## Background

A start-up wants its first food delivery serving robots at work this year in canteens, library cafés and small clinics. Staff load dishes or medicine, and the robot takes them to a table or a room, so that nobody walks with every order. Ten robots will be built a year.

The maker is a small sheet-metal and machining workshop. There is no money for moulds or press tools, and two people assemble each robot with hand tools.

## Goals

- Carry 4 kg of food and, apart from it, 1 kg of medicine packs. Two 210 mm dishes must stand side by side.
- Drive at 0.5 m/s on the level with that load, and run 2.5 hours on a charge.
- Climb ramps of 1:12 and the thresholds that accessibility rules allow: 6.4 mm square, or 12.7 mm with a 1:2 bevel.
- Find its own way, and stop for people and at stair edges.
- Offer a touch screen that a seated guest can use, between 550 and 850 mm above the floor, and a camera for staff elsewhere.

## Constraints

- Turn on the spot inside a 600 mm circle. Height at most 1,200 mm, empty mass at most 18 kg.
- An emergency stop must act without software and halt the robot within 0.25 m on the level. Without power it must stay put on the ramp, yet staff must be able to push it by hand.
- Dry indoor rooms, IP20. A glass spilled on top must not reach the electrics.
- Battery and electronics must be within reach with hand tools.
- Bought parts and outside work should cost no more than €2,500 a robot.

## Design

## What the floors ask

I estimate 16 kg empty, leads included, and size for that. With 5 kg on board that is 21 kg, or 206 N. A 1:12 ramp pulls back with 206 × sin 4.8° = 17 N. Accelerating at 0.5 m/s² adds 10.5 N and rolling about 4 N. So the tyres must give 32 N, which on 125 mm wheels is 1.0 N m each.

## Layout

| Question | Choice | Why the other loses |
|---|---|---|
| Plan | Drum, 500 mm | A square deck of equal area is 443 mm wide and turns in 627 mm, over the 600 allowed |
| Wheels | Two driven in the middle, castors front and rear; all but the rear castor on a rocking bogie | Fixed to one frame, the driven wheels hang nearly 8 mm in the air at a ramp's foot |
| Drive | Motors ahead of the wheels, 2:1 belts | A direct motor gives 0.9 N m where 1.0 is needed |
| Body | Rolled sheet over a bolted profile frame | A moulded drum needs a 500 mm tool, which ten robots at €2,500 can't pay for |

Dishes stand on the deck at 300 mm. Medicine goes on a tray at 500 mm, between a short post and the mast. The screen sits above it on the mast, and the camera head on top.

## Keeping the driven wheels down

Sprung wheels would also follow the floor. But springs set to press the tyres down with 120 N would leave the castors only 37 N of an empty robot's 157 N.

Instead, the driven wheels, motors, front castor and scanner share one 6 mm plate. It rocks on two pivots 48 mm ahead of the wheel axis and 96 mm above the floor. The frame rests on these pivots and on the rear castor. A ramp's foot asks 3.9° of swing; a screw head in a wide hole stops it at 4.5°. I estimate 51 N on the front castor, 120 N on the tyres and 35 N on the rear castor when laden, still to be weighed.

## Torque, belt and brakes

Each gear motor is rated at 0.9 N m. Through the belt, at 95 %, the wheel gets 1.7 N m, or 2.2 N m at the current limit.

- Square 6.4 mm step: 120 N × 62.5 mm × sin 26° = 3.3 N m, of 4.4 N m from both wheels. The front castor asks 51 × tan 42° = 46 N; the drives push with 54 N rated.
- Bevel of 1:2: 3.4 N m.

At the limit the belt pulls 1.15 N m / 14.3 mm = 80 N. The gearbox shaft takes only 60 N sideways, so the motor pulley has a bearing of its own at its far end. Each 10 mm axle runs in two 608 bearings, one on either side of the wheel, and bends at under 20 MPa.

A worm gear would hold the ramp, but nobody could push the robot. I use a spring-applied 1 N m brake on each axle. Together they give 32 N at the tyres against the ramp's 17 N. From 0.65 m/s they stop 21 kg in 0.65² / (2 × 1.5) = 0.14 m on the level.

## Seeing people and edges

A bought laser scanner looks out through the front window at about 140 mm. Four distance sensors on the uprights look down at 22° through the front and rear windows. They meet the floor 0.32 m beyond the castor swivels, in line with the tyres.

## Mast, deck and spills

The mast is 20 mm slotted profile with a section modulus of about 700 mm³. A push of 25 N on the screen bends it at about 15 MPa. Its side grooves carry the screen and camera leads under slit rubber sleeves.

The switches lie in a well 24 mm below the deck. An upstand and a foam seal guard the mast's opening, and a hose drains the well to the floor. The tray's rear rim runs unbroken in front of the mast. Open corners would drain medicine into a dish that stands below them, so they are welded shut, and a spill stays behind the 40 mm rim until it is wiped up.

## Pieces and how they are made

| Pieces | Material | Process | What it asks of the shape |
|---|---|---|---|
| Deck, hood wall, bands, side discs | 5052, 3 and 1.5 mm | Laser, roll, powder coat; hood welded to deck | Curved one way only; the bands are open rings that spring to size |
| Base and bogie plates, skirt feet, castor bridges, battery clamp, hatch, tray | 5052, 2 to 6 mm | Laser, bend, powder coat; tray's corners welded before the coat | Open corners and reliefs at bends; the tray's edges meet for the weld |
| Pivot hangers, motor brackets, sensor plates, brake plates | Mild steel, 3 and 6 mm | Laser, bend, zinc; brake plates ground | Flat brake track |
| Uprights, bars, rails, mast, post, well angle | 6063 | Saw, drill, tap | Straight lengths |
| Bearing blocks; wheel hubs | 6061 | Mill; turn | Bearing seat cut from one side |
| Bearing plates | 5052, 5 mm | Laser, ream | Left bare for the bearing's press fit |
| Drive board | FR4 | Etched, parts placed | Flat outline |
| Axles, pulley pins | 303 stainless | Turn, grind | Steps fall toward the ends |
| Switch well, screen case, head, belt guards | PA12 | Powder printing, paint | No draft |
| Shelf, visor | Acrylic | Laser; visor bent hot | Flat outline |
| Sleeves; drain hose; seals, pads and strips | EPDM tube; silicone tube; foam | Cut | Constant section |

Motors, brakes, wheels, castors, belts, pulleys, sensors, computer, screen and switches are bought.

## Supply and wiring

The battery holds 12.8 V × 12 Ah = 154 Wh. At an estimated 51 W that lasts 3.0 hours. The stop button drops a latch that cuts the motors and closes the brakes without software. At "push" the selector opens the brakes and keeps the drives off.

Leads to the bogie cross its pivot in free bends. The wires to the switch well hang in one sleeved loop, long enough for the shell to be raised.

## Assembly and service

1. Base plate, rear castor, rear uprights with their low bar, mast and battery clamp.
2. The bogie, built on the bench, comes in from the front and is screwed to the rear low bar, then to the front one.
3. Front uprights, shelf with boards, top bars, post and rails.
4. The shell comes down over the mast; then tray, screen, sleeves, head and label.
5. Battery from below, then its hatch.

For service the two low sleeves peel off and four skirt screws come out. The shell then rises 165 mm on to two pins.

## Check against the brief

Three changes asked for below are not in the model that follows yet: the bumper, the covers of the boards and the skids. All must be in and tested before its release.

- **Payload:** to be tested, above all the deck on its foam strips. The tray, castor bridges and axles stay under 30 MPa.
- **Dishes:** met, with 50 mm between two of 210 mm.
- **Speed:** met: 100 rpm gives 0.65 m/s unladen, and about 0.6 m/s laden on the level, where 0.5 is asked.
- **Run time:** 3.0 hours by estimate, to be tested.
- **Ramp:** met, 1.0 of 1.7 N m a wheel.
- **Thresholds:** to be tested. On a narrow 12.7 mm sill the bogie reaches its stop and one castor hangs. How far the robot then rocks has to be worked out.
- **People and stair edges:** missed in part. There is no bumper. A foot between the beams and below the scanner's plane goes unseen, and the scanner is mostly masked astern, so the controller turns the robot round instead of backing up. A contact bumper along the skirt's lower edge must drop the stop latch. How soft the bumper must be to spare a foot has to be tested. At a stair edge the robot has 0.32 m to stop in and needs 0.14 m plus delays, to be tested.
- **Finding its way:** not shown. Scanner, encoders and computer are in; the software has to be tested with them.
- **Screen:** met, 632 to 742 mm. The camera's picture has still to be tried at the staff's end.
- **Circle and height:** met, 516 mm over the charging socket's cap, and 1,064 mm. The bumper has to stay inside the 600 mm too.
- **Mass:** 16 kg by estimate, to be weighed. Bumper, covers and skids must fit in the 2 kg left.
- **Stopping:** 0.14 m on the level, to be tested. Down a 1:12 ramp the brakes alone would need 0.30 m, as only 32 − 17 = 15 N slow the 21 kg. So the controller keeps to 0.4 m/s on ramps, which staff mark on its map: 0.4² / (2 × 0.71) = 0.11 m.
- **Holding and pushing:** met with both brakes; one alone gives 16 N against 17 N, too little to rely on, so at each start the controller tries each closed brake with 0.8 N m at the wheel, half as much again as its share of the ramp, and refuses to drive if one slips. With a flat battery a push must overcome 32 N, so it has to be on the drum and not on the mast. Left at "push" on a ramp the robot can roll away; what then closes the brakes has to be worked out.
- **IP20:** missed for the drum as a whole, as its windows and its underside are open. The belts inside are guarded. Drive board and computer need covers that keep out fingers, which leaves scanner and floor sensors their clear view. The covers' openings have to be worked out round the leads, most of which rise straight from the drive board.
- **Spills:** to be tested. The tray's corners are welded shut, so that spilled medicine can't run into food.
- **Access:** met for the battery, but the robot must be raised on blocks to drop it. The raised skirt leaves 63 mm over the boards; whether a key reaches all their screws has to be tried.
- **Assembly:** the screws need hand tools only. Clinch nuts and bearings need a press, and the studs a welder; the workshop must be asked for both.
- **Cost:** not costed. All bought parts and outside work must be priced against the €2,500. Sheet, sawn profile, printed nylon and bought drives serve it, as none needs a tool.

Two weak spots remain. The robot stands on a diamond of wheels, so a child on the rim can tip it, and I estimate that little over 25 N on the screen lifts the front castor. Skids under the rim, between the wheels and beside the castors, must catch it. How low the skids can sit over ramps and sills, and how hard a push on the screen they catch, has to be worked out and tested. A label on the deck behind the switch well sends a flat-battery push to the drum, as no ballast within 18 kg lets the mast take it. At full current the 70 N of thrust can lift a castor too, so the controller limits acceleration to 0.5 m/s², which takes 10.5 N laden.

design.py (build123d, millimetres) builds the pieces and their assembly, and ends with product, the parts list, where each made piece names the folder of its shop programs. Its other words: bodies: what moves as one, the first standing still; joins: how the copies of a body hold; joints: a tree, each at 0 in the pose drawn; stops: copies that meet at the end of a range; couples: gears, screws, belts and cables; rolls: how it runs on the floor; cables: drawn only; order: each copy with the way it comes from, and how far; show: about six seconds of the product at work; along: threaded on before the wire is fixed; carries: the load of its use; yearly: how many are made in a year; spec: the ratings, loads, sizes and flows of such a product; drives: what moves each axis; tools: tool points with their payload; tolerances: datums, sizes and fits that matter, by piece. Part 1 of 5:

FILE: design.py
"""Food delivery serving robot: a drum on two driven wheels, with a tray, a screen and a camera head on a mast."""

import functools
import math
from bisect import bisect
from itertools import accumulate

from build123d import *

# The front is -y, the wheel axis is x, "right" is +x.

SIDES = (1, -1)
UP = (Align.CENTER, Align.CENTER, Align.MIN)
DOWN = (Align.CENTER, Align.CENTER, Align.MAX)
CLEAR = {2.5: 2.9, 3: 3.4, 4: 4.5, 5: 5.5}  # clearance holes, ISO 273 medium
PITCH = {2.5: 0.45, 3: 0.5, 4: 0.7, 5: 0.8, 6: 1}
CLINCH_HOLE, CLINCH_D, CLINCH_H, CLINCH_SHANK = 6.4, 8.7, 2, 0.9  # self-clinching nut M5
INSERT_D, INSERT_L = 4, 4  # M3 heat-set insert

# Shell
DRUM_R, SKIN, BOND = 250, 1.5, 0.2
DECK_Z, DECK_T = 300, 3
SKIRT_Z, BAND_Z = 25, 27
WALL_MID = DRUM_R - SKIN / 2
BAND_R = DRUM_R - SKIN - BOND
BAND_MID = BAND_R - SKIN / 2
HOOD_EDGE = (158, 237, 125, 131)  # an edge that rises over each wheel: level, crest, radius of the crest, radius of the feet
SKIRT_EDGE = (60, 141, 60, 55)
BAND_EDGE = (180, 280, 110, 110)  # laps behind the hood
DISC_Z, DISC_D, RING_D = 81, 87, 101
WINDOW_Z, WINDOW_H, WINDOW_ARC, WINDOW_R = 104, 58, 135, 22
WINDOW_L = BAND_MID * math.radians(WINDOW_ARC)
SKIRT_SCREW_Z, SKIRT_ANGLES, SKIRT_HOLE = 42, (45, 135, 225, 315), 6  # angles run from the front toward the right
WAIST_SEAM, SKIRT_SEAM, SEAM_GAP = 270, 180, 2  # both bands are open rings, which spring to the size of what they are bonded to
SOCKET_ANGLE, SOCKET_Z, SOCKET_HOLE, SOCKET_BAND_HOLE = 103.5, 238, 22.5, 23.5
POST_SLOT = (66, 24)
SLOT_SEAL, SLOT_SEAL_T, SLOT_SEAL_GRIP = (82, 40), 3, 0.3  # foam under the slot and on the mast's opening, which reaches into the grooves
SHELL_LIFT = 165  # for service the two low sleeves and four screws come off, and the shell is raised on to two pins in the uprights
WELL_HALF, WELL_NOSE, WELL_Y = 70, 32, (52, 92, 210)
WELL_Z, WELL_T, WELL_R = 276, 4, 2
WELL_SCREW_X, WELL_SCREW_Z = 58, 289
ANGLE, ANGLE_T, ANGLE_L, ANGLE_STUD = 20, 2, 136, (40, 12)  # the well's rear wall is screwed to an angle under the deck
EAR_STUDS = [(s * 81, 112) for s in SIDES]
WELL_EAR, STUD_FLANGE, STUD_L, STUD_HOLE, STUD_WASHER = 16, 5.5, 12, 5.5, (12, 4.3, 1)
STUD_RELIEF, STUD_RELIEF_DEEP = 8.5, 1.5  # room for a stud's flange
MAST_PASS, UPSTAND_T = (46, 22), 2.5  # an upstand keeps spills from the mast's opening, which passes the leads' plugs
FIN_W, FIN_LOW = 30, 195  # a fin under the well's rear wall carries the loom's clip
PLINTH, PLINTH_RIM = 4, 3  # main switch and fuse stand clear of the well's floor
DRAIN_AT, DRAIN_BORE, DRAIN_WALL, DRAIN_SUMP = (-118, 168), 8, 3, 1.5  # the well drains through a hose to the floor
SPIGOT_D, SPIGOT_L, HOSE_D, HOSE_T, HOSE_Z = 11, 20, 14, 2, (20, 270)
STOP_AT, ROCKER_AT, SELECTOR_AT, FUSE_AT = (-36, 155), (12, 190), (32, 155), (50, 190)
LAMPS_AT = {"red": (-20, 114), "green": (6, 128), "white": (38, 118)}
BUTTON_HOLE, LAMP_HOLE, FUSE_HOLE, LEGEND_D, LEGEND_T = 22.3, 16.3, 12.4, 60, 1
KEY_NOTCH, ROCKER_LAND = (3.2, 13), 1.5  # the notch of a 22 mm panel hole, IEC 60947-5-1; the floor under the main switch's rim
LABEL, LABEL_Y = (90, 18, 0.3), 229  # on the deck behind the well: with a flat battery, push the drum

# Frame: slotted profile 20 x 20, groove 6
BAR, BAR_R, GROOVE, LIP, POCKET, CORE, CORE_HOLE, WEB = 20, 1.5, 6.2, 1.6, 11, 7.8, 4.2, 1.5
END_TAP = 14
FRAME_X, FRAME_Y = 210, 90
LOW_BAR_Z, TOP_BAR_Z = 102, 256
RAIL_X, RAIL_Z = 160, TOP_BAR_Z + BAR  # the charging socket and its lead rise outside the rails
STRIP_T, STRIP_L = 15, 60  # foam, drawn at its free thickness and squeezed by 4
PROP_HOLE, PROP_REST, PROPS_AT = 6.1, 7.5, ((-116, 62), (-88, 62))  # the shell's two pins are kept in the shelf
LIP_WASHER = (15, 5.3, 1)  # ISO 7093: it bridges the groove under a screw's head
GUSSET, GUSSET_T, GUSSET_RIB, GUSSET_HOLE = 28, 3, 2.5, 18

# Base plate, with a tongue for the battery; a foot under each front upright carries the skirt's front tabs
BASE_R, BASE_T, BASE_BEND, BASE_FILLET = 244, 4, 5, 4
BASE_Z, BASE_EDGE = SKIRT_Z + BASE_T, FRAME_Y - BAR / 2
TONGUE_HALF, TONGUE_END = 90, -73
FOOT_R, FOOT_START = 205, 37  # inner radius, and the angle from the front at which it begins
TAB_R, TAB_W, TAB_TOP, TAB_RELIEF, TAB_NOSE = BAND_R - SKIN - 0.5, 20, 53, 4, 5
LIGHTENING_AT, LIGHTENING_D = (122, 152), 64

# Bogie: drive wheels and front castor are on one plate, which rocks under the frame; the rear castor is rigid.
BOGIE_T, BOGIE_FILLET = 6, 5
BOGIE_Z = BASE_Z - BOGIE_T
BOGIE_OUTLINE = [(97, -82), (97, 30), (139, 72), (226, 72), (238, 30), (238, -30), (226, -72), (186, -72), (150, -122), (84, -140), (76, -227)]  # its right half
WHEEL_SLOT, WHEEL_SLOT_R = (36, 112), 5
PIVOT_Y, PIVOT_Z, BOGIE_SWING = -48, 96, 4.5  # the foot and the crest of a 1:12 ramp ask 4 degrees, a threshold of 12.7 under the front castor 3.6
PIVOT_EAR, PIVOT_HOLE, PIVOT_PLAY, PIVOT_WASHER = 12, 6.1, 0.2, (16, 8.4, 1.6)
LIMIT_ARM, LIMIT_HEAD = 24, 8.5  # the head of a cap screw in a wide hole ends the swing
LIMIT_HOLE = round(LIMIT_HEAD + 2 * LIMIT_ARM * math.radians(BOGIE_SWING), 1)
HANGER_T, HANGER_R, HANGER_FLANGE, HANGER_BOLTS, HANGER_SLOPE = 3, 3, 44, (20, 36), 10  # flange and bolts from the web's inner face

# Drive
WHEEL_D, WHEEL_W, WHEEL_X, TREAD_T, WHEEL_WEB = 125, 30, 200, 10, 6
AXLE_Z = WHEEL_D / 2
BEARING_BORE, BEARING_D, BEARING_W, BEARING_RING = 8, 22, 7, 12.5  # 608-2RS
BEARING_SEAT = BEARING_D + 0.01  # the middle of H7: the outer rings slide
WAVE_OD, WAVE_ID, WAVE_T, WAVE_HIGH = 21.6, 17.8, 0.3, 1.2  # wave washer behind the outer bearing: 2.06 free, 30 N as drawn
SEAT_DEPTH = BEARING_W + WAVE_HIGH / 2
SEAT_X = (144, 220)  # faces of the inner and the outer bearing block
BLOCK_T, BLOCK_W, BLOCK_FOOT, BLOCK_R, BLOCK_LIP, BLOCK_BOLTS, BLOCK_TAP = 14, 56, 20, 17, 19, 42, 13.5
BLOCK_H = AXLE_Z - BASE_Z
DOWEL_D, DOWEL_L, DOWEL_IN, DOWEL_DRILL, DOWEL_SEAT = 4, 12, 8, 3.8, 4.1
AXLE_D, AXLE_FIT, JOURNAL_L, FLAT_DEPTH, FLAT_L = 10, 0.03, 7.5, 0.8, 8
AXLE_L = SEAT_X[1] - SEAT_X[0]  # between the shoulders
AXLE_X = SEAT_X[0] - SEAT_DEPTH + BEARING_W
HUB_D, HUB_L, HUB_FLANGE_D, HUB_FLANGE_T, HUB_PILOT, HUB_PILOT_L, HUB_PCD, HUB_SCREW_Z = 26, 17, 48, 8, 25, 5, 36, 7  # the wheel comes off over the outer bearing
HUB_FIT, HUB_CHAMFER = 0.1, 0.5
HUB_X = WHEEL_X - WHEEL_WEB / 2 - HUB_FLANGE_T - HUB_L
BELT_PITCH, BELT_TEETH, BELT_W, MOTOR_TEETH, WHEEL_TEETH = 3, 100, 9, 30, 60  # HTD 3M
BELT_BACK, BELT_LAND, BELT_CENTRES = 0.8, 0.38, 81.23
PULLEY_HUB, PULLEY_FLANGE, PULLEY_FACE, PULLEY_X = 7.5, 1.2, 10.3, 148
PULLEY_L = PULLEY_HUB + 2 * PULLEY_FLANGE + PULLEY_FACE
MOTOR_PULLEY, AXLE_PULLEY = (20, 32, 4, 5), (33, 61, 5, 10)  # hub, flange; thread and length of the two set screws
BELT_X = PULLEY_X + PULLEY_HUB + PULLEY_FLANGE + PULLEY_FACE / 2
MOTOR_X, MOTOR_Z = 140, 65
MOTOR_Y = -math.sqrt(BELT_CENTRES**2 - (MOTOR_Z - AXLE_Z) ** 2)
MOUNT_T, MOUNT_R, MOUNT_W, MOUNT_FOOT, MOUNT_TOP, MOUNT_BORE = 3, 3, 52, 42, 21, 22.2
MOUNT_BOLTS = [(-x, s * 14) for x in (16, 33) for s in SIDES]
TENSION_SLOT = 6
AXLE_FLATS = (PULLEY_X + PULLEY_HUB / 2 - AXLE_X, HUB_X + HUB_SCREW_Z - AXLE_X)

# A spring-applied brake holds each axle; it rubs on a ground plate on the inner bearing block, whose ear takes the bogie's pivot
BRAKE_PLATE_SHEET, BRAKE_PLATE_GROUND, BRAKE_PLATE_R, BRAKE_PLATE_BORE = 6, 0.1, 31, 16
BRAKE_PLATE_T = BRAKE_PLATE_SHEET - 2 * BRAKE_PLATE_GROUND
BRAKE_PLATE_SCREWS = [(s * 11, -21) for s in SIDES]
BRAKE_X = SEAT_X[0] - BLOCK_T - BRAKE_PLATE_T
BRAKE_STUB, BRAKE_WASHER = 30, (6.2, 3.1, 0.8)  # the axle's inner end, from its shoulder
KEY_W, KEY_L, KEY_DEEP, KEY_AT = 2, 8, 1.2, 24  # DIN 6885 A

# The gearbox bears only 60 N sideways, so the motor's pulley runs on a pin in a bearing of its own; a guard covers the belt's nips
END_BEARING_D, END_BEARING_W, END_BEARING_RING = 16, 5, 10.6  # 688-2Z
END_SEAT, END_LEAD_IN = END_BEARING_D - 0.01, 0.3  # the middle of M7
END_PLATE_X, END_PLATE_Y, END_PLATE_R = (-28, 14), (24, 9), 6
STAY_L, STAY_AT, STAY_HOLE = 30, (20, 13), 5
END_X = MOTOR_X + MOUNT_T + STAY_L
STUB_D, STUB_FIT, STUB_IN, STUB_OUT = 10, 0.03, 7.2, 5.5
STUB_L = END_X - PULLEY_X - PULLEY_L  # between the shoulders
GUARD_R, GUARD_HALF, GUARD_T, GUARD_FRONT, GUARD_SLOTS = 33, 8, 2, -78, (37, 35)
GUARD_FOOT, GUARD_FOOT_T, GUARD_HOLES = 11, 4, ((15, -45), (0, 41))

# Castor bridges, battery clamp, battery and hatch
SHEET_T, SHEET_R = 2, 2  # of the clamp
BRIDGE_T, BRIDGE_R = 3, 3
CASTOR_Y, CASTOR_TOP = 187, 70
HAT_HALF, HAT_FOOT, HAT_BOLT_X, HAT_BOLT_Y = 52, 76, 68, 25  # half the room inside, half the width over the feet, bolts
BRIDGE_Y = (-227, -143)
BATTERY, BATTERY_Y, BATTERY_PLAY = (135, 70, 68), -18, 0.8
BATTERY_R, BATTERY_SOCKETS = 6, {"power": -54, "charge": -34, "fuse": 30}  # along the pack's rear face
PAD, PAD_X, PAD_SQUEEZE = (46, 50, 5), 36, 1.5  # foam, drawn at its free thickness
STRAP_W, STRAP_T = 20, 1.5  # holds the pack in its clamp while the hatch is off
CLAMP_FOOT, CLAMP_LIP, CLAMP_LIP_W, CLAMP_BOLTS = TONGUE_HALF, 22, 60, (165, 44)
CLAMP_HALF, CLAMP_W = BATTERY[0] / 2 + BATTERY_PLAY, BATTERY[1] + 2 * (BATTERY_PLAY - SHEET_R)
BATTERY_Z = SKIRT_Z + PAD[2] - PAD_SQUEEZE
CLAMP_H = BATTERY[2] + 2 * (PAD[2] - PAD_SQUEEZE) - BASE_T
HATCH, HATCH_T, HATCH_R, HATCH_Y, HATCH_OPENING, HATCH_BOLTS = (154, 136), 3, 4, -5, (139, 100), (120, 118)  # the battery comes out downward

# Laser scanner
SCANNER_Y, SCANNER_D, SCANNER_POST = -190, 70, 30
SCANNER_Z = CASTOR_TOP + BRIDGE_T + SCANNER_POST
SCANNER_HOLES = [(s * x, y) for s in SIDES for x, y in ((28, -32), (20, 38))]
SCANNER_PLATE, SCANNER_BODY, SCANNER_TURRET = 4, 26, 24

# Floor sensors: one on each upright looks down through a window and meets the floor 0.3 m ahead of the castors; the robot stops in 0.15 m
SENSOR, SENSOR_HOLES, SENSOR_LENS = (21, 32, 11), 25.4, (18, 7, 0.5)  # along the beam, high, thick
SENSOR_Z, SENSOR_DIP, SENSOR_REACH, SENSOR_EDGE = 170, 22, 17, 3.5  # the plate's screw; from there to the sensor's screws, and from these to its back
SENSOR_PLATE_T, SENSOR_PLATE_R = 3, (8, 5)

# Shelf and boards
SHELF, SHELF_T, SHELF_BOLT_X, SHELF_HOLE = (336, 200), 3, 150, 6
SHELF_Z = LOW_BAR_Z + BAR / 2
SHELF_WAIST = (295, 160)  # the guards lift out past it
CABLE_SLOT, CABLE_SLOT_AT = (36, 20), (-55, 43)
DRIP_SLOT = (84, 24)  # round the mast, under the drip loops of its leads
BRAKE_LEAD_AT, BRAKE_LEAD_HOLE = (108, 36), 10
LOOM_X, LOOM_R, LOOM_LOW, LOOM_CLIP_Z, LOOM_TAIL = -61, 34, 150, 205, 10  # the loom hangs in a U between the rear top bar and the well
LOOM_D, LOOM_WALL, CHARGE_D, CHARGE_CLIP_Y = 12, 0.8, 5, 4  # the charger's lead is clipped under the right rail
LOOM_W, LOOM_T, LOOM_BEND, LOOM_GAP, LOOM_LEG, LOOM_END, LOOM_HOLE, LOOM_WASHER = 10, 1.2, 1, 0.2, 8, 5, 4.4, (9, 4.3, 0.8)
BOARD, BOARD_T, BOARD_AT, BOARD_HOLE, BOARD_R, BOARD_POST = (120, 120), 1.6, (-85, -35), 3.2, 3, 10
BOARD_HOLES = [(s * 55, y) for s in SIDES for y in (55, -40)]
BOARD_Z = SHELF_Z + SHELF_T + BOARD_POST
PLUGS = {  # of the drive board: the first pin, and the pitch; circuits that would harm each other have plugs that don't mate
    "battery": ((-46, 52), 5),  # XT30
    "converter": ((-28, 52), 3),  # Micro-Fit
    "pack": ((48, -14), 5.5),  # Mini-Fit
    "charger": ((39, -42), 3.96),  # JST VH, three ways
    **{f"{side} motor": ((x, -54), 3.96) for side, x in (("left", -42), ("right", -16))},  # JST VH, two ways
    **{f"{side} brake": ((x, 31.5), 2.5) for side, x in (("left", -38.5), ("right", -29.5))},  # JST XH, two ways
    "serial": ((55, 19), 2.5),  # JST XH, three ways
    **{f"{side} encoder": ((x, -54), 2.5) for side, x in (("left", 8), ("right", 28))},  # JST XH, four ways
    "stop": ((-14.5, 52), 2.5),  # JST XH, five ways
    "lamps": ((2, 52), 2.5),  # JST XH, six ways
    **{f"floor {k + 1}": ((5.6 + 9.2 * k, 10.5), 2) for k in range(4)},  # JST PH, three ways
}
MODULE_AT = (46, 20)  # pin 1 of the controller module, whose socket stands over the edge
COMPUTER, COMPUTER_AT = (85, 56, 1.6), (100, -50)
COMPUTER_HOLES = [(39 - x, s * 24.5) for x in (0, 58) for s in SIDES]  # 58 x 49, M2.5
USB_X, USB_PORTS = -44.5, [(y, z) for y in (19, 1) for z in (5.6, 13.6)]  # the computer's sockets
SIDE_Y, SUPPLY_X, VIDEO_X, SIDE_Z, HEADER = 28.75, 31, 16, 3.1, (10, -24.5, 8.5)
NOSES = {"USB": (12, 4.5, 9), "supply": (8, 2.2, 6), "video": (5.8, 2.2, 6), "motor": (9.8, 3.6, 3.5), "power": (13, 6, 7), "charge": (8.4, 3.6, 5), "fuse": (10.9, 3.8, 12)}  # plugs: width, height, length
GRIPS = {"USB": (15, 7.5, 22), "supply": (11, 6, 18), "video": (11, 6, 18), "motor": (9.8, 3.6, 2.5), "power": (15.6, 8.2, 9), "charge": (10.2, 5.2, 7), "fuse": (10.9, 3.8, 4)}
PLUG_GRIP = 0.04  # by so much a plug spreads the springs of its socket
CONVERTER, CONVERTER_AT, CONVERTER_HOLES = (46, 32, 18), (82, 62), 56

# Mast, tray, screen
MAST_Y, MAST_TOP = FRAME_Y - BAR, 985
SLEEVE_D, SLEEVE_T, SLEEVE_SLIT = 32, 3, 0.4  # rubber tube that grips the profile's corners; it is slit at the rear
MAST_LEADS = {"HDMI": (6.3, 4.5), "USB": (10.3, 3), "camera": (-7.2, 3)}  # in the mast's side grooves: place, diameter
WRAP_W, WRAP_T, WRAP_PROUD, WRAPS_Z = 16, 0.8, 0.3, (388, 839)  # a band round the post's and the upper sleeve
TRAY_Z, TRAY, TRAY_T, TRAY_R = 500, (264, 166, 40), 3, 3  # its corners are welded shut, so that a spill stays in it
TRAY_Y, TRAY_WASHER = MAST_Y - (BAR + TRAY[1]) / 2, (10, 5.3, 1)  # its rear rim runs unbroken in front of the mast
TRAY_HOLES = (-FRAME_Y - TRAY_Y, MAST_Y - BAR / 2 - GUSSET_HOLE - TRAY_Y)
SLEEVES = {"post": (304, TRAY_Z), "lower": (304, 470), "middle": (544, 631), "upper": (746, 949)}
SCREEN, SCREEN_Z, SCREEN_R, SCREEN_HOLES = (150, 110), 687, 2, (138, 98)
BEZEL_T, BEZEL_HOLE, BACK_T, SCREEN_BOSS, SCREEN_BOSS_D, SCREEN_BOLT = 6, 3.6, 3, 7.4, 9, 35
PANEL, PANEL_UP, PANEL_FIT, PANE, DISPLAY_BOARD = (142, 85, 5.5), 2, 0.6, (134, 76), (146, 106, 1.6)
SCREEN_Y = MAST_Y - BAR / 2  # rear face of the case
SCREEN_NOTCH, SCREEN_NOTCH_UP = (10, 52), 17  # in the back's right edge, behind the plugs
SPEAKER_X, GRILLE_D = -44, 3
SCREEN_PLUGS = {"HDMI": (35, 16, 27), "USB": (10, 9, 18)}  # height over the middle, width, length

# Head: its origin lies on the mast's axis, in the seam between dome and base
HEAD_Z, HEAD_WALL = 995, 2.5
HEAD_ROWS = [  # along y: place, across, from below to above, fullness above and below, widest line
    (-68, -37, 37, 2, 43, (2.7, 3.0), 20),
    (-45, -51, 51, -8, 53, (2.3, 2.7), 20),
    (-20, -63, 63, -15, 64, (1.85, 2.4), 19),
    (68, -66, 66, -17, 69, (1.75, 2.2), 19),
]
HEAD_TAIL, CROWN_FALL = 64, 1.25  # length of the rear dome; the crown falls faster than the sides
FACE_Y, FACE_R, FACE_WALL = -62, 85, 4
VISOR_W, VISOR_END, VISOR_BROW, VISOR_CHIN = 88, 16.5, 21, 18  # an oval: width, radius of its ends, height above and below them
VISOR_Z, VISOR_T, VISOR_LAP, VISOR_FIT = 21.5, 2, 2.5, 0.3
VISOR_MID = FACE_R - VISOR_T / 2
LENS_Z, LENS_HOLE, LED_AT, LED_HOLE, LED_DEEP = 16, 12, (-32, 20), 3.2, 8
LED_SEAT, LED_SEAT_L, LED_FLANGE, LED_ARM = 7, 3, 1, (5, 3)  # the lamp sits on an arm of the base, so no lead goes to the dome
LUG_X, LUG_D, LUG_BELOW, LUG_ABOVE = 61, 10, 3, 6
COLLAR, PETAL_T, PETAL_SHOULDER, PETAL_TIP, PETAL_R, CHEEK_LOW = 80, 3, -36, -69, 8, -51
NECK, NECK_BORE, NECK_LOW, NECK_CAP = 27, 20.5, -45, 4
CAMERA, CAMERA_HOLES, CAMERA_Y, CAMERA_BOSS, CAMERA_WALL, CAMERA_PILOT = 32, 26, -34, 4, 3, 1.8

# What it carries
DISH_D, DISH_H, DISH_FOOT, DISH_T = 208, 42, 96, 3
DISHES_AT = ((-128, -22), (128, 24))
PACKS = {"Tonic box": ((92, 24, 58), (-76, -68)), "Gauze box": ((108, 24, 68), (30, -68)), "Drops box": ((27, 27, 82), (-83, -30)), "Syrup box": ((40, 40, 96), (-44, -20)), "Tablet box": ((53, 30, 96), (18, -22))}
BOTTLE_AT = (72, -22)


# Shapes that several pieces share


def facing(origin, z_dir, x_dir=None):
    return Location(Plane(origin, x_dir=x_dir, z_dir=z_dir))


def on_drum(angle, radius, z):
    """A place on the drum that looks outward."""
    out = Vector(math.sin(math.radians(angle)), -math.cos(math.radians(angle)), 0)
    return facing(out * radius + Vector(0, 0, z), out, (0, 0, 1))


def bent_section(plane, corners, thickness, radius):
    """The section of a bent sheet, from the corners of its middle line."""
    with BuildSketch(plane) as section:
        with BuildLine():
            FilletPolyline(*corners, radius=radius + thickness / 2)
        trace(line_width=thickness)
    return section.sketch


def hat_section(half, foot, height, thickness, radius):
    """A hat on z = 0, with the room inside 2 x half wide and so high."""
    x, low, high = half + thickness / 2, thickness / 2, height + thickness / 2
    return bent_section(Plane.XZ, [(-foot, low), (-x, low), (-x, high), (x, high), (x, low), (foot, low)], thickness, radius)


def rise_points(level, crest, crest_r, foot_r):
    """Where an edge that rises over a wheel leaves its level, and where its arcs meet, in the flat."""
    centre, reach = crest - crest_r, crest_r + foot_r
    foot = math.sqrt(reach**2 - (level + foot_r - centre) ** 2)
    return (foot, level), (foot * crest_r / reach, centre + (level + foot_r - centre) * crest_r / reach)


def beside_edge(edge, half, to):
    """In the flat: what lies between a rising edge and the height given, so far to each side of the crest."""
    (foot, level), (turn, high) = rise_points(*edge)
    with BuildSketch() as flat:
        with BuildLine():
            Polyline((-foot, level), (-half, level), (-half, to), (half, to), (half, level), (foot, level))
            RadiusArc((foot, level), (turn, high), edge[3])
            ThreePointArc((turn, high), (0, edge[1]), (-turn, high))
            RadiusArc((-turn, high), (-foot, level), edge[3])
        make_face()
    return flat.sketch


def rounded_flat(width, height, radius, at):
    with BuildSketch() as flat:
        with Locations(at):
            if width == height == 2 * radius:
                Circle(radius)
            elif height == 2 * radius:
                SlotOverall(width, height)
            else:
                RectangleRounded(width, height, radius)
    return flat.sketch


def rolled(flat, radius, angle=0):
    """A flat outline as it lies in a sheet rolled to that radius about z: a solid whose sides are square to the sheet."""
    outline = flat.face().outer_wire()
    near = radius * math.cos(max(-outline.bounding_box().min.X, outline.bounding_box().max.X) / radius) - 8
    wires = []
    for depth in (near, radius + 8):
        edges = []
        for edge in [part for e in outline.edges() for part in ([e.trim(k / 4, (k + 1) / 4) for k in range(4)] if e.is_closed else [e])]:
            count = 1 if edge.geom_type == GeomType.LINE else 10
            points = [Vector(depth * math.tan(p.X / radius), -depth, p.Y) for p in (edge @ (k / count) for k in range(count + 1))]
            edges.append(Edge.make_line(*points) if count == 1 else Edge.make_spline(points, parameters=list(range(count + 1))))
        wires.append(Wire(edges))
    return Solid.make_loft(wires, ruled=True).rotate(Axis.Z, angle)


def trimmed(edge, radius, to):
    """What a band loses beyond its rising edge, all round."""
    half = radius * math.radians(48)
    ends = Solid.make_box(1.4 * DRUM_R, 3 * DRUM_R, abs(to - edge[0]), Plane((-0.7 * DRUM_R, -1.5 * DRUM_R, min(to, edge[0]))))
    return [ends, *(rolled(beside_edge(edge, half, to), radius, s * 90) for s in SIDES)]


def head_section(x, y0, y1, z0, z1, n, mid):
    """The head's outline at one row: two halves of a superellipse."""
    half, edges = (y1 - y0) / 2, []
    for high, power in zip((z1 - mid, z0 - mid), n):
        turns = [k * math.pi / 400 for k in range(401)]
        fine = [Vector(half * math.copysign(abs(math.cos(t)) ** (2 / power), math.cos(t)), x, mid + high * (math.sin(t) ** (2 / power) if 0 < k < 400 else 0)) for k, t in enumerate(turns)]
        run = [0, *accumulate((b - a).length for a, b in zip(fine, fine[1:]))]
        spots = [(bisect(run, s := run[-1] * k / 12) - 1, s) for k in range(1, 12)]
        points = [fine[0], *(fine[i] + (fine[i + 1] - fine[i]) * ((s - run[i]) / (run[i + 1] - run[i])) for i, s in spots), fine[-1]]
        ways = [Vector(0, 0, way * high).normalized() * (run[-1] / 12) for way in (1, -1)]
        edges.append(Edge.make_spline(points, ways, parameters=list(range(13)), scale=False))
    return Wire(edges)


def even(rows, count=22):
    """Rows at even steps, on curves that pass through the given ones and never overshoot them."""
    flat = [(*r[:5], *r[5], r[6]) for r in rows]
    steps = [math.hypot(b[0] - a[0], max(abs(v - u) for u, v in zip(a[1:5], b[1:5]))) for a, b in zip(flat, flat[1:])]
    rates = [[(v - u) / h for u, v in zip(a, b)] for a, b, h in zip(flat, flat[1:], steps)]
    slopes = [rates[0], *([2 * p * q / (p + q) if p * q > 0 else 0 for p, q in zip(a, b)] for a, b in zip(rates, rates[1:])), rates[-1]]
    out = []
    for i in range(count):
        s, k = i * sum(steps) / (count - 1), 0
        while k < len(steps) - 1 and s > steps[k]:
            s, k = s - steps[k], k + 1
        t, h = s / steps[k], steps[k]
        r = [(1 + 2 * t) * (1 - t) ** 2 * a + t * (1 - t) ** 2 * h * p + t * t * (3 - 2 * t) * b + t * t * (t - 1) * h * q for a, b, p, q in zip(flat[k], flat[k + 1], slopes[k], slopes[k + 1])]
        out.append((*r[:5], (r[5], r[6]), r[7]))
    return out


@functools.cache
def head_body(wall=0, face_wall=0):
    """The head as one solid, or with a wall the room in it: a loft that ends in a dome, cut in front by the curved face."""
    rows = [(x, y0 + wall, y1 - wall, z0 + wall, z1 - wall, n, mid) for x, y0, y1, z0, z1, n, mid in HEAD_ROWS]
    end, y0, y1, z0, z1, n, mid = rows.pop()
    depth = HEAD_TAIL - wall
    for f in (1, 0.99, 0.97, 0.93, 0.87, 0.8, 0.7, 0.6, 0.5, 0.4, 0.3, 0.2, 0.1):
        rows.append((end - wall - depth * (1 - math.sqrt(1 - f * f)), y0 * f, y1 * f, mid + (z0 - mid) * f, mid + (z1 - mid) * f ** (1 + (CROWN_FALL - 1) * f), n, mid))
    skin = Solid.make_loft([head_section(*row) for row in even(rows)])
    face = Solid.make_cylinder(FACE_R - face_wall, 200, Plane((0, FACE_Y + FACE_R, -100), x_dir=(0, 1, 0)))
    return (skin & face).solid()


def profile_groove():
    """One groove of the profile, open toward +x."""
    face, lip, floor, slant = BAR / 2, BAR / 2 - LIP, CORE / 2, round(WEB / math.sqrt(2), 2)
    half = [(face, GROOVE / 2), (lip, GROOVE / 2), (lip, POCKET / 2), (POCKET / 2 + slant, POCKET / 2), (floor, floor - slant)]
    return [(x, -y) for x, y in half] + half[::-1]


def profile_section():
    with BuildSketch() as section:
        RectangleRounded(BAR, BAR, BAR_R)
        with PolarLocations(0, 4):
            Polygon(*profile_groove(), align=None, mode=Mode.SUBTRACT)
        Circle(CORE_HOLE / 2, mode=Mode.SUBTRACT)
    return section.sketch


def profile_bar(length, tapped=(), drilled=(), hole=CLEAR[5]):
    """A length of profile along z, with M5 in the ends named and holes across y."""
    with BuildPart() as bar:
        extrude(profile_section(), amount=length)
        for z in tapped:
            with Locations((0, 0, z)):
                Cylinder(5 / 2, 2 * END_TAP, mode=Mode.SUBTRACT)
        for z in drilled:
            with Locations(facing((0, 0, z), (0, 1, 0))):
                Hole(hole / 2, BAR)
    return bar.part


def round_about(*circles):
    """The outline that a band takes round these circles, (x, y, radius), which are given anticlockwise."""
    sides = []
    for (ax, ay, a), (bx, by, b) in zip(circles, circles[1:] + circles[:1]):
        turn = math.atan2(by - ay, bx - ax) - math.acos((a - b) / math.hypot(bx - ax, by - ay))
        sides.append([(x + r * math.cos(turn), y + r * math.sin(turn)) for x, y, r in ((ax, ay, a), (bx, by, b))])
    with BuildSketch() as outline:
        with BuildLine():
            for (start, end), (next_start, _) in zip(sides, sides[1:] + sides[:1]):
                TangentArc(end, next_start, tangent=Line(start, end) % 1)
        make_face()
    return outline.sketch


def tube(outside, inside, length):
    with BuildPart() as ring:
        with BuildSketch():
            Circle(outside / 2)
            Circle(inside / 2, mode=Mode.SUBTRACT)
        extrude(amount=length)
    return ring.part


# Frame

UPRIGHT_L, CROSS_BAR_L, RAIL_L = TOP_BAR_Z + BAR / 2 - BASE_Z, 2 * FRAME_X - BAR, 2 * FRAME_Y + BAR
MAST_L, POST_L = MAST_TOP - BASE_Z, TRAY_Z - TOP_BAR_Z - BAR / 2
RAIL_HOLES, MAST_HOLES = (BAR / 2, RAIL_L - BAR / 2), (LOW_BAR_Z - BASE_Z, TOP_BAR_Z - BASE_Z)
FEET = [(s * FRAME_X, y) for y in (-FRAME_Y, FRAME_Y) for s in SIDES]
BLOCKS = [(s, x, way) for s in SIDES for x, way in zip(SEAT_X, (1, -1))]
BLOCK_DOWELS = [(s * (x - way * BLOCK_T / 2), 0) for s, x, way in BLOCKS]
BLOCK_SCREWS = [(x, s * BLOCK_BOLTS / 2) for x, _ in BLOCK_DOWELS for s in SIDES]
MOUNT_SCREWS = [(s * (MOTOR_X + x), MOTOR_Y + y) for s in SIDES for x, y in MOUNT_BOLTS]
HAT_SCREWS = [(a * HAT_BOLT_X, b * HAT_BOLT_Y) for a in SIDES for b in SIDES]
CLAMP_SCREWS = [(a * CLAMP_BOLTS[0] / 2, b * CLAMP_BOLTS[1] / 2) for a in SIDES for b in SIDES]
FRONT_HAT_SCREWS, REAR_HAT_SCREWS, BATTERY_SCREWS = ([(x, y + at) for x, y in holes] for at, holes in ((-CASTOR_Y, HAT_SCREWS), (CASTOR_Y, HAT_SCREWS), (BATTERY_Y, CLAMP_SCREWS)))
HATCH_SCREWS = [(a * HATCH_BOLTS[0] / 2, HATCH_Y + b * HATCH_BOLTS[1] / 2) for a in SIDES for b in SIDES]
GUARD_SCREWS = [(s * (BELT_X + x), y) for s in SIDES for x, y in GUARD_HOLES]
TAB_ROOT, FRONT_TAB, REAR_TABS = TAB_R - BASE_T - BASE_BEND, SKIRT_ANGLES[0], SKIRT_ANGLES[1:3]


def tab_rooms(angles):
    """What a plate loses round its tabs: room for each, with a relief on either side."""
    with BuildSketch() as rooms:
        with Locations(*[Rot(0, 0, a - 90) * Pos(TAB_ROOT, 0) for a in angles]):
            Rectangle(BASE_R - TAB_ROOT + BASE_T, TAB_W + 2 * TAB_RELIEF, align=(Align.MIN, Align.CENTER))
            with GridLocations(0, TAB_W + TAB_RELIEF, 1, 2):
                SlotOverall(2 * TAB_RELIEF, TAB_RELIEF)
    return rooms.sketch


def castor_notch(side):
    """A castor swings in it."""
    with BuildSketch() as notch:
        with Locations((0, side * (CASTOR_Y + HAT_HALF))):
            SlotOverall(4 * HAT_HALF, 2 * HAT_HALF, rotation=90)
    return notch.sketch


def tabbed_plate(flat, angles):
    """A flat of the base's sheet, with tabs for the skirt at these angles."""
    corner = TAB_R - BASE_T / 2
    section = bent_section(Plane.XZ, [(TAB_ROOT - BASE_T, BASE_T / 2), (corner, BASE_T / 2), (corner, TAB_TOP - SKIRT_Z)], BASE_T, BASE_BEND)
    with BuildPart() as tab:
        extrude(section, amount=TAB_W / 2, both=True)
        chamfer(tab.edges().filter_by(Axis.X).group_by(Axis.Z)[-1], TAB_NOSE)  # leads the shell on
    with BuildPart() as plate:
        extrude(flat, amount=BASE_T, dir=(0, 0, 1))
        with Locations(*[Rot(0, 0, a - 90) for a in angles]):
            add(tab.part)
        with Locations(*[on_drum(a, TAB_R, SKIRT_SCREW_Z - SKIRT_Z) for a in angles]):
            Hole(CLINCH_HOLE / 2, 2 * BASE_T)
    return plate.part


def base_flat():
    """The flat part of the base plate, without its tabs."""
    with BuildSketch() as flat:
        Circle(BASE_R)
        with Locations((0, BASE_EDGE)):
            Rectangle(2 * DRUM_R, DRUM_R, align=(Align.CENTER, Align.MIN), mode=Mode.INTERSECT)
            Rectangle(2 * TONGUE_HALF, BASE_EDGE - TONGUE_END, align=(Align.CENTER, Align.MAX))
        fillet(flat.vertices(), BASE_FILLET)
        add([tab_rooms(REAR_TABS), castor_notch(1)], mode=Mode.SUBTRACT)
        with Locations(*[(s * LIGHTENING_AT[0], LIGHTENING_AT[1]) for s in SIDES]):
            Circle(LIGHTENING_D / 2, mode=Mode.SUBTRACT)
        with Locations((0, HATCH_Y)):
            RectangleRounded(*HATCH_OPENING, HATCH_R, mode=Mode.SUBTRACT)
        with Locations(*HATCH_SCREWS):
            Circle(CLINCH_HOLE / 2, mode=Mode.SUBTRACT)
        with Locations(*FEET[2:], (0, MAST_Y), *REAR_HAT_SCREWS, *BATTERY_SCREWS):
            Circle(CLEAR[5] / 2, mode=Mode.SUBTRACT)
    return flat.sketch


def make_base_plate():
    return tabbed_plate(base_flat(), REAR_TABS)


def foot_flat(side):
    """The flat part of a skirt foot, without its tab."""
    start = on_drum(side * FOOT_START, 2 * DRUM_R, 0).position
    with BuildSketch() as flat:
        Circle(BASE_R)
        Circle(FOOT_R, mode=Mode.SUBTRACT)
        Polygon(*[(0, 0), (start.X, start.Y), (side * 2 * DRUM_R, 0)][::side], align=None, mode=Mode.INTERSECT)
        with Locations((0, -BASE_EDGE)):
            Rectangle(2 * DRUM_R, DRUM_R, align=(Align.CENTER, Align.MAX), mode=Mode.INTERSECT)
        fillet(flat.vertices(), BASE_FILLET)
        add(tab_rooms([side * FRONT_TAB]), mode=Mode.SUBTRACT)
        with Locations((side * FRAME_X, -FRAME_Y)):
            Circle(CLEAR[5] / 2, mode=Mode.SUBTRACT)
    return flat.sketch


def make_right_skirt_foot():
    return tabbed_plate(foot_flat(1), [FRONT_TAB])


def make_left_skirt_foot():
    return tabbed_plate(foot_flat(-1), [-FRONT_TAB])


def bogie_flat():
    """The bogie plate without its drilled holes."""
    with BuildSketch() as flat:
        Polygon(*BOGIE_OUTLINE[::-1], *[(-x, y) for x, y in BOGIE_OUTLINE], align=None)
        add(castor_notch(-1), mode=Mode.SUBTRACT)
        fillet(flat.vertices().filter_by(lambda v: abs(v.X) > HAT_HALF + 1 or v.Y < -CASTOR_Y - 1), BOGIE_FILLET)
        with GridLocations(2 * WHEEL_X, 0, 2, 1):
            RectangleRounded(*WHEEL_SLOT, WHEEL_SLOT_R, mode=Mode.SUBTRACT)
        with Locations(*BLOCK_SCREWS, *FRONT_HAT_SCREWS):
            Circle(CLEAR[5] / 2, mode=Mode.SUBTRACT)
        with Locations(*MOUNT_SCREWS):  # the motors slide to tighten the belts
            SlotCenterToCenter(TENSION_SLOT, CLEAR[5], rotation=90, mode=Mode.SUBTRACT)
    return flat.sketch


def make_bogie_plate():
    with BuildPart() as plate:
        extrude(bogie_flat(), amount=BOGIE_T, dir=(0, 0, 1))
        with Locations(*BLOCK_DOWELS):
            Hole(DOWEL_SEAT / 2)
        with Locations(*GUARD_SCREWS):
            Hole(4 / 2)
    return plate.part


HANGER_HOLES = ((PIVOT_Y, PIVOT_HOLE), (PIVOT_Y + LIMIT_ARM, CLEAR[5]))  # along y, diameter


def hanger_lug():
    """The web's lug round the holes for pivot and limit screw, about the middle of the low bars; both halves have these holes, so it serves on either side."""
    far, low = PIVOT_EAR - PIVOT_Y, PIVOT_Z - PIVOT_EAR - LOW_BAR_Z
    with BuildSketch() as lug:
        Polygon((-far - HANGER_SLOPE, -BAR / 2), (-far, low), (far, low), (far + HANGER_SLOPE, -BAR / 2), align=None)
    return lug.sketch


def make_pivot_hanger():
    """Its web's inner face lies on x = 0, its flanges point to -x."""
    y = BASE_EDGE - HANGER_T / 2
    with BuildPart() as hanger:
        extrude(bent_section(Plane.XY, [(-HANGER_FLANGE, -y), (HANGER_T / 2, -y), (HANGER_T / 2, y), (-HANGER_FLANGE, y)], HANGER_T, HANGER_R), amount=BAR / 2, both=True)
        extrude(Plane.YZ * hanger_lug(), amount=HANGER_T, dir=(1, 0, 0))
        for along, d in HANGER_HOLES:
            with Locations(*[facing((HANGER_T, s * along, PIVOT_Z - LOW_BAR_Z), (1, 0, 0)) for s in SIDES]):
                Hole(d / 2, HANGER_T)
        with Locations(*[facing((-x, s * BASE_EDGE, 0), (0, s, 0)) for x in HANGER_BOLTS for s in SIDES]):
            Hole(CLEAR[5] / 2, HANGER_T)
    return hanger.part


def sensor_plate_flat():
    """The sensor plate without its tapped holes."""
    with BuildSketch() as flat:
        add(round_about((0, 0, SENSOR_PLATE_R[0]), *[(SENSOR_REACH, -s * SENSOR_HOLES / 2, SENSOR_PLATE_R[1]) for s in SIDES]))
        Circle(CLEAR[5] / 2, mode=Mode.SUBTRACT)
    return flat.sketch


def make_sensor_plate():
    with BuildPart() as plate:
        extrude(sensor_plate_flat(), amount=SENSOR_PLATE_T, dir=(0, 0, 1))
        with Locations((SENSOR_REACH, 0)), GridLocations(0, SENSOR_HOLES, 1, 2):
            Hole(3 / 2)
    return plate.part


def make_battery_hatch():
    with BuildPart() as hatch:
        with BuildSketch():
            RectangleRounded(*HATCH, HATCH_R)
            with GridLocations(*HATCH_BOLTS, 2, 2):
                Circle(CLEAR[5] / 2, mode=Mode.SUBTRACT)
        extrude(amount=HATCH_T)
    return hatch.part


def prop_height():
    """Of the pin's hole in an upright: the raised skirt stands on the pin."""
    return SKIRT_Z + SHELL_LIFT - PROP_D / 2 - BASE_Z


def make_upright():
    return profile_bar(UPRIGHT_L, tapped=(0,), drilled=(prop_height(),), hole=PROP_HOLE)


def make_cross_bar():
    return profile_bar(CROSS_BAR_L)


def make_side_rail():
    return profile_bar(RAIL_L, drilled=RAIL_HOLES)


def make_mast():
    return profile_bar(MAST_L, tapped=(0, MAST_L), drilled=MAST_HOLES)


def make_post():
    return profile_bar(POST_L, tapped=(POST_L,))


def make_deck_strip():
    with BuildPart() as strip:
        Box(BAR, STRIP_L, STRIP_T, align=UP)
    return strip.part


# Drive


def block_shoulder():
    """Where the slope from the top of the foot meets the crown."""
    x, y = BLOCK_W / 2, BLOCK_FOOT - BLOCK_H
    turn = math.atan2(y, x) + math.acos(BLOCK_R / math.hypot(x, y))
    return BLOCK_R * math.cos(turn), BLOCK_R * math.sin(turn)


def make_bearing_block():
    (x, y), half, foot = block_shoulder(), BLOCK_W / 2, BLOCK_FOOT - BLOCK_H
    with BuildPart() as block:
        with BuildSketch():
            with BuildLine():
                Polyline((x, y), (half, foot), (half, -BLOCK_H), (-half, -BLOCK_H), (-half, foot), (-x, y))
                ThreePointArc((-x, y), (0, BLOCK_R), (x, y))
            make_face()
        extrude(amount=-BLOCK_T)
        CounterBoreHole(BLOCK_LIP / 2, BEARING_SEAT / 2, SEAT_DEPTH)  # seat for a 608 bearing
        chamfer(block.edges().filter_by(GeomType.CIRCLE).group_by(Axis.Z)[-1].sort_by(SortBy.RADIUS)[0], 0.5)
        with Locations(*[facing((s * BLOCK_BOLTS / 2, -BLOCK_H, -BLOCK_T / 2), (0, -1, 0)) for s in SIDES]):
            Hole(5 / 2, BLOCK_TAP)
            Hole((5 - PITCH[5]) / 2, BLOCK_TAP + 2.5)
        with Locations(facing((0, -BLOCK_H, -BLOCK_T / 2), (0, -1, 0))):
            Hole(DOWEL_D / 2, DOWEL_IN + 1)
            Hole(DOWEL_DRILL / 2, DOWEL_IN + 1.6)
        with Locations(*BRAKE_PLATE_SCREWS):
            Hole(CLEAR[5] / 2)
    return block.part


BRAKE_PLATE_EARS = [(PIVOT_Y + along, PIVOT_Z - AXLE_Z) for along in (0, LIMIT_ARM)]  # pivot, limit


def brake_screws():
    return [(p.position.X, p.position.Y) for p in PolarLocations(BRAKE_PCD / 2, 3, 90)]


def brake_plate_flat():
    """The brake plate without its drilled holes; the axle passes through its origin."""
    with BuildSketch() as flat:
        add(round_about((0, 0, BRAKE_PLATE_R), *[(x, y, PIVOT_EAR) for x, y in BRAKE_PLATE_EARS[::-1]]))
        Circle(BRAKE_PLATE_BORE / 2, mode=Mode.SUBTRACT)
    return flat.sketch


def make_brake_plate():
    """Both faces are ground, so it serves on either side."""
    with BuildPart() as plate:
        extrude(brake_plate_flat(), amount=BRAKE_PLATE_T / 2, both=True)
        for places, d in ((BRAKE_PLATE_EARS[:1], BUSH_OD), (BRAKE_PLATE_EARS[1:], LIMIT_HOLE), (BRAKE_PLATE_SCREWS, 5), (brake_screws(), 3)):
            with Locations(*places):
                Hole(d / 2)
    return plate.part


def make_axle():
    with BuildPart() as axle:
        Cylinder((AXLE_D - AXLE_FIT) / 2, AXLE_L, align=UP)
        chamfer(axle.edges().filter_by(GeomType.CIRCLE), 0.3)
        with Locations((0, 0, -JOURNAL_L)):
            Cylinder(BEARING_BORE / 2, AXLE_L + 2 * JOURNAL_L, align=UP)  # journals for 608 bearings, k5
        Cylinder((BEARING_BORE - AXLE_FIT) / 2, BRAKE_STUB, align=DOWN)  # for the brake's hub
        ends = axle.edges().filter_by(GeomType.CIRCLE).sort_by(Axis.Z)
        chamfer([ends[0], ends[-1]], 0.5)
        with BuildSketch(Plane((BEARING_BORE / 2 - KEY_DEEP, 0, -KEY_AT), (0, 0, 1), (1, 0, 0))):
            SlotOverall(KEY_L, KEY_W)
        extrude(amount=KEY_W, mode=Mode.SUBTRACT)
        with Locations(*[(AXLE_D - FLAT_DEPTH, 0, z) for z in AXLE_FLATS]):  # for the set screws of pulley and hub
            Box(AXLE_D, AXLE_D, FLAT_L, mode=Mode.SUBTRACT)
    return axle.part


def make_wheel_hub():
    seat = HUB_L + HUB_FLANGE_T
    with BuildPart() as hub:
        Cylinder(HUB_D / 2, HUB_L, align=UP)
        with Locations((0, 0, HUB_L)):
            Cylinder(HUB_FLANGE_D / 2, HUB_FLANGE_T, align=UP)
        with Locations((0, 0, seat)):
            Cylinder((HUB_PILOT - HUB_FIT) / 2, HUB_PILOT_L, align=UP)
        Cylinder(AXLE_D / 2, seat + HUB_PILOT_L, align=UP, mode=Mode.SUBTRACT)
        rims = hub.edges().filter_by(GeomType.CIRCLE)
        chamfer(rims.group_by(Axis.Z)[0] + rims.group_by(Axis.Z)[-1] + rims.group_by(SortBy.RADIUS)[-1], HUB_CHAMFER)
        with Locations((0, 0, HUB_L)), PolarLocations(HUB_PCD / 2, 4, 45):
            Cylinder(4 / 2, HUB_FLANGE_T, align=UP, mode=Mode.SUBTRACT)
        with Locations(facing((0, 0, HUB_SCREW_Z), (1, 0, 0))):
            Cylinder(5 / 2, HUB_D, align=UP, mode=Mode.SUBTRACT)
    return hub.part


def make_motor_bracket():
    high = MOTOR_Z - BASE_Z
    section = bent_section(Plane.XZ, [(-MOUNT_FOOT, MOUNT_T / 2), (MOUNT_T / 2, MOUNT_T / 2), (MOUNT_T / 2, high + MOUNT_TOP)], MOUNT_T, MOUNT_R)
    with BuildPart() as bracket:
        extrude(section, amount=MOUNT_W / 2, both=True)
        with Locations(*MOUNT_BOLTS):
            Cylinder(CLINCH_HOLE / 2, 3 * MOUNT_T, mode=Mode.SUBTRACT)
        with BuildSketch(Plane.YZ):  # the face of a 36 mm planetary gear motor
            with Locations((0, high)):
                Circle(MOUNT_BORE / 2)
                with PolarLocations(MOTOR_PCD / 2, MOTOR_N, 45):
                    Circle(CLEAR[3] / 2)
                with GridLocations(2 * STAY_AT[0], 2 * STAY_AT[1], 2, 2):  # left and right each use their front pair
                    Circle(CLEAR[4] / 2)
        extrude(amount=MOUNT_T, mode=Mode.SUBTRACT)
    return bracket.part


def bearing_plate_flat():
    corners = list(zip(END_PLATE_X, END_PLATE_Y))
    with BuildSketch() as flat:
        Polygon(*[(x, -y) for x, y in corners], *corners[::-1], align=None)
        fillet(flat.vertices(), END_PLATE_R)
        with Locations(*[(-STAY_AT[0], s * STAY_AT[1]) for s in SIDES]):
            Circle(STAY_HOLE / 2, mode=Mode.SUBTRACT)
    return flat.sketch


def make_bearing_plate():
    """It floats on its two screws, which are tightened last, with the pin turning."""
    with BuildPart() as plate:
        extrude(bearing_plate_flat(), amount=END_BEARING_W, dir=(0, 0, 1))
        with Locations((0, 0, END_BEARING_W)):
            CounterSinkHole(END_SEAT / 2, END_BEARING_D / 2 + END_LEAD_IN, counter_sink_angle=90)  # seat for a 688 bearing
    return plate.part


def make_pulley_pin():
    with BuildPart() as pin:
        Cylinder(STUB_D / 2, STUB_L, align=UP)
        Cylinder((MOTOR_SHAFT - STUB_FIT) / 2, STUB_IN, align=DOWN)  # bonded into the pulley, 1 short of the motor's shaft
        Cylinder(BEARING_BORE / 2, STUB_L + STUB_OUT, align=UP)  # journal for a 688 bearing, k5
        ends = pin.edges().filter_by(GeomType.CIRCLE).sort_by(Axis.Z)
        chamfer([ends[0], ends[-1]], 0.5)
    return pin.part

def belt_guard(side):
    """A hood that comes down over the belt, slotted for both shafts."""
    with BuildPart() as guard:
        with BuildSketch():
            for (x, y), turn in zip(GUARD_HOLES, (0, 90)):
                with Locations(Vector(side * x, y) - Vector(side * GUARD_FOOT / 2, 0).rotate(Axis.Z, side * turn)):
                    SlotCenterToCenter(GUARD_FOOT, GUARD_FOOT, rotation=turn)
                with Locations((side * x, y)):
                    Circle(CLEAR[4] / 2, mode=Mode.SUBTRACT)
        extrude(amount=GUARD_FOOT_T)
        for wall, mode in ((GUARD_T, Mode.ADD), (0, Mode.SUBTRACT)):
            radius = GUARD_R + wall
            with BuildSketch(Plane.YZ) as outline:
                with Locations((GUARD_FRONT, 0)):
                    Rectangle(radius - GUARD_FRONT, BLOCK_H + radius, align=(Align.MIN, Align.MIN))
                fillet(outline.vertices().sort_by(Axis((0, 0, 0), (1, 1, 0)))[-1], radius)
            extrude(amount=GUARD_HALF + wall, both=True, mode=mode)
        with BuildSketch(Plane.YZ):
            for width, (y, z) in zip(GUARD_SLOTS, ((0, AXLE_Z), (MOTOR_Y, MOTOR_Z))):
                with Locations((y, 0)):
                    SlotCenterToCenter(2 * (z - BASE_Z), width, rotation=90)
        extrude(amount=GUARD_HALF + GUARD_T, both=True, mode=Mode.SUBTRACT)
    return guard.part


def make_right_belt_guard():
    return belt_guard(1)


def make_left_belt_guard():
    return belt_guard(-1)


# Castor brackets, battery clamp and shelf


def castor_holes():
    return [(a * CASTOR_HX / 2, b * CASTOR_HY / 2) for a in SIDES for b in SIDES]


def make_castor_bridge():
    with BuildPart() as bridge:
        extrude(hat_section(HAT_HALF, HAT_FOOT, CASTOR_TOP - BASE_Z, BRIDGE_T, BRIDGE_R).moved(Pos(0, BRIDGE_Y[0] + CASTOR_Y)), amount=BRIDGE_Y[1] - BRIDGE_Y[0], dir=(0, 1, 0))
        with Locations(*HAT_SCREWS, *castor_holes()):
            Hole(CLINCH_HOLE / 2)
        with Locations(*[(x, y + SCANNER_Y + CASTOR_Y) for x, y in SCANNER_HOLES]):
            Hole(CLEAR[3] / 2)
    return bridge.part


def make_battery_clamp():
    y, top = CLAMP_W / 2 + SHEET_R + SHEET_T / 2, CLAMP_H + SHEET_T / 2
    low = CLAMP_H + SHEET_T - CLAMP_LIP
    with BuildPart() as clamp:
        extrude(hat_section(CLAMP_HALF, CLAMP_FOOT, CLAMP_H, SHEET_T, SHEET_R), amount=CLAMP_W / 2, both=True)
        extrude(bent_section(Plane.YZ, [(-y, low), (-y, top), (y, top), (y, low)], SHEET_T, SHEET_R), amount=CLAMP_LIP_W / 2, both=True)
        with Locations(*CLAMP_SCREWS):
            Hole(CLINCH_HOLE / 2)
    return clamp.part


def make_battery_pad():
    with BuildPart() as pad:
        Box(*PAD, align=DOWN)
    return pad.part


SHELF_SCREWS = [(a * SHELF_BOLT_X, b * FRAME_Y) for b in (-1, 1) for a in SIDES]
BOARD_POSTS = [(BOARD_AT[0] + x, BOARD_AT[1] + y) for x, y in BOARD_HOLES]
COMPUTER_POSTS = [(COMPUTER_AT[0] + x, COMPUTER_AT[1] + y) for x, y in COMPUTER_HOLES]
BRAKE_LEAD_HOLES = [(s * BRAKE_LEAD_AT[0], BRAKE_LEAD_AT[1]) for s in SIDES]
CONVERTER_SCREWS = [(CONVERTER_AT[0] + s * CONVERTER_HOLES / 2, CONVERTER_AT[1]) for s in SIDES]


def make_shelf():
    with BuildPart() as shelf:
        with BuildSketch():
            RectangleRounded(*SHELF, 5)
            with Locations((0, MAST_Y)):
                RectangleRounded(*DRIP_SLOT, 3, mode=Mode.SUBTRACT)
            with GridLocations(SHELF_WAIST[0] + SHELF[0], 0, 2, 1):
                RectangleRounded(SHELF[0], SHELF_WAIST[1], 5, mode=Mode.SUBTRACT)
            with Locations(CABLE_SLOT_AT):  # for the battery's leads
                RectangleRounded(*CABLE_SLOT, 6, mode=Mode.SUBTRACT)
            for places, d in ((SHELF_SCREWS, SHELF_HOLE), (PROPS_AT, PROP_REST), (BRAKE_LEAD_HOLES, BRAKE_LEAD_HOLE), (BOARD_POSTS + CONVERTER_SCREWS, CLEAR[3]), (COMPUTER_POSTS, CLEAR[2.5])):
                with Locations(*places):
                    Circle(d / 2, mode=Mode.SUBTRACT)
        extrude(amount=SHELF_T)
    return shelf.part


def make_drive_board():
    with BuildPart() as board:
        with BuildSketch():
            RectangleRounded(*BOARD, BOARD_R)
            with Locations(*BOARD_HOLES):
                Circle(BOARD_HOLE / 2, mode=Mode.SUBTRACT)
        extrude(amount=BOARD_T)
    return board.part


# Shell


def well_outline(grow=0):
    nose, shoulder, rear = WELL_Y
    with BuildSketch() as outline:
        Polygon((-WELL_NOSE, nose), (WELL_NOSE, nose), (WELL_HALF, shoulder), (WELL_HALF, rear), (-WELL_HALF, rear), (-WELL_HALF, shoulder), align=None)
        fillet(outline.vertices(), WELL_R)
        if grow:
            offset(amount=grow)
    return outline.sketch


def make_deck():
    with BuildPart() as deck:
        with BuildSketch():
            Circle(DRUM_R)
            add(well_outline(), mode=Mode.SUBTRACT)
            with Locations((0, -FRAME_Y)):
                RectangleRounded(*POST_SLOT, 1.5, mode=Mode.SUBTRACT)
        extrude(amount=DECK_T)
    return deck.part


def profile_seal(size, radius, leads=()):
    """Foam that grips a profile all round, and the leads in its side grooves."""
    with BuildSketch() as opening:
        add(Face(profile_section().face().outer_wire()))
        offset(amount=-SLOT_SEAL_GRIP)
    with BuildPart() as seal:
        with BuildSketch():
            RectangleRounded(*size, radius)
            add(opening.sketch, mode=Mode.SUBTRACT)
            for x, d in leads:
                with Locations((x, 0)):
                    Circle(d / 2, mode=Mode.SUBTRACT)
            if leads:  # it opens at the rear to go round them
                Rectangle(SLEEVE_SLIT, size[1], align=(Align.CENTER, Align.MIN), mode=Mode.SUBTRACT)
        extrude(amount=SLOT_SEAL_T)
    return seal.part


def make_slot_seal():
    return profile_seal(SLOT_SEAL, SLOT_SEAL_T)


UPSTAND = [size + 2 * UPSTAND_T for size in MAST_PASS]
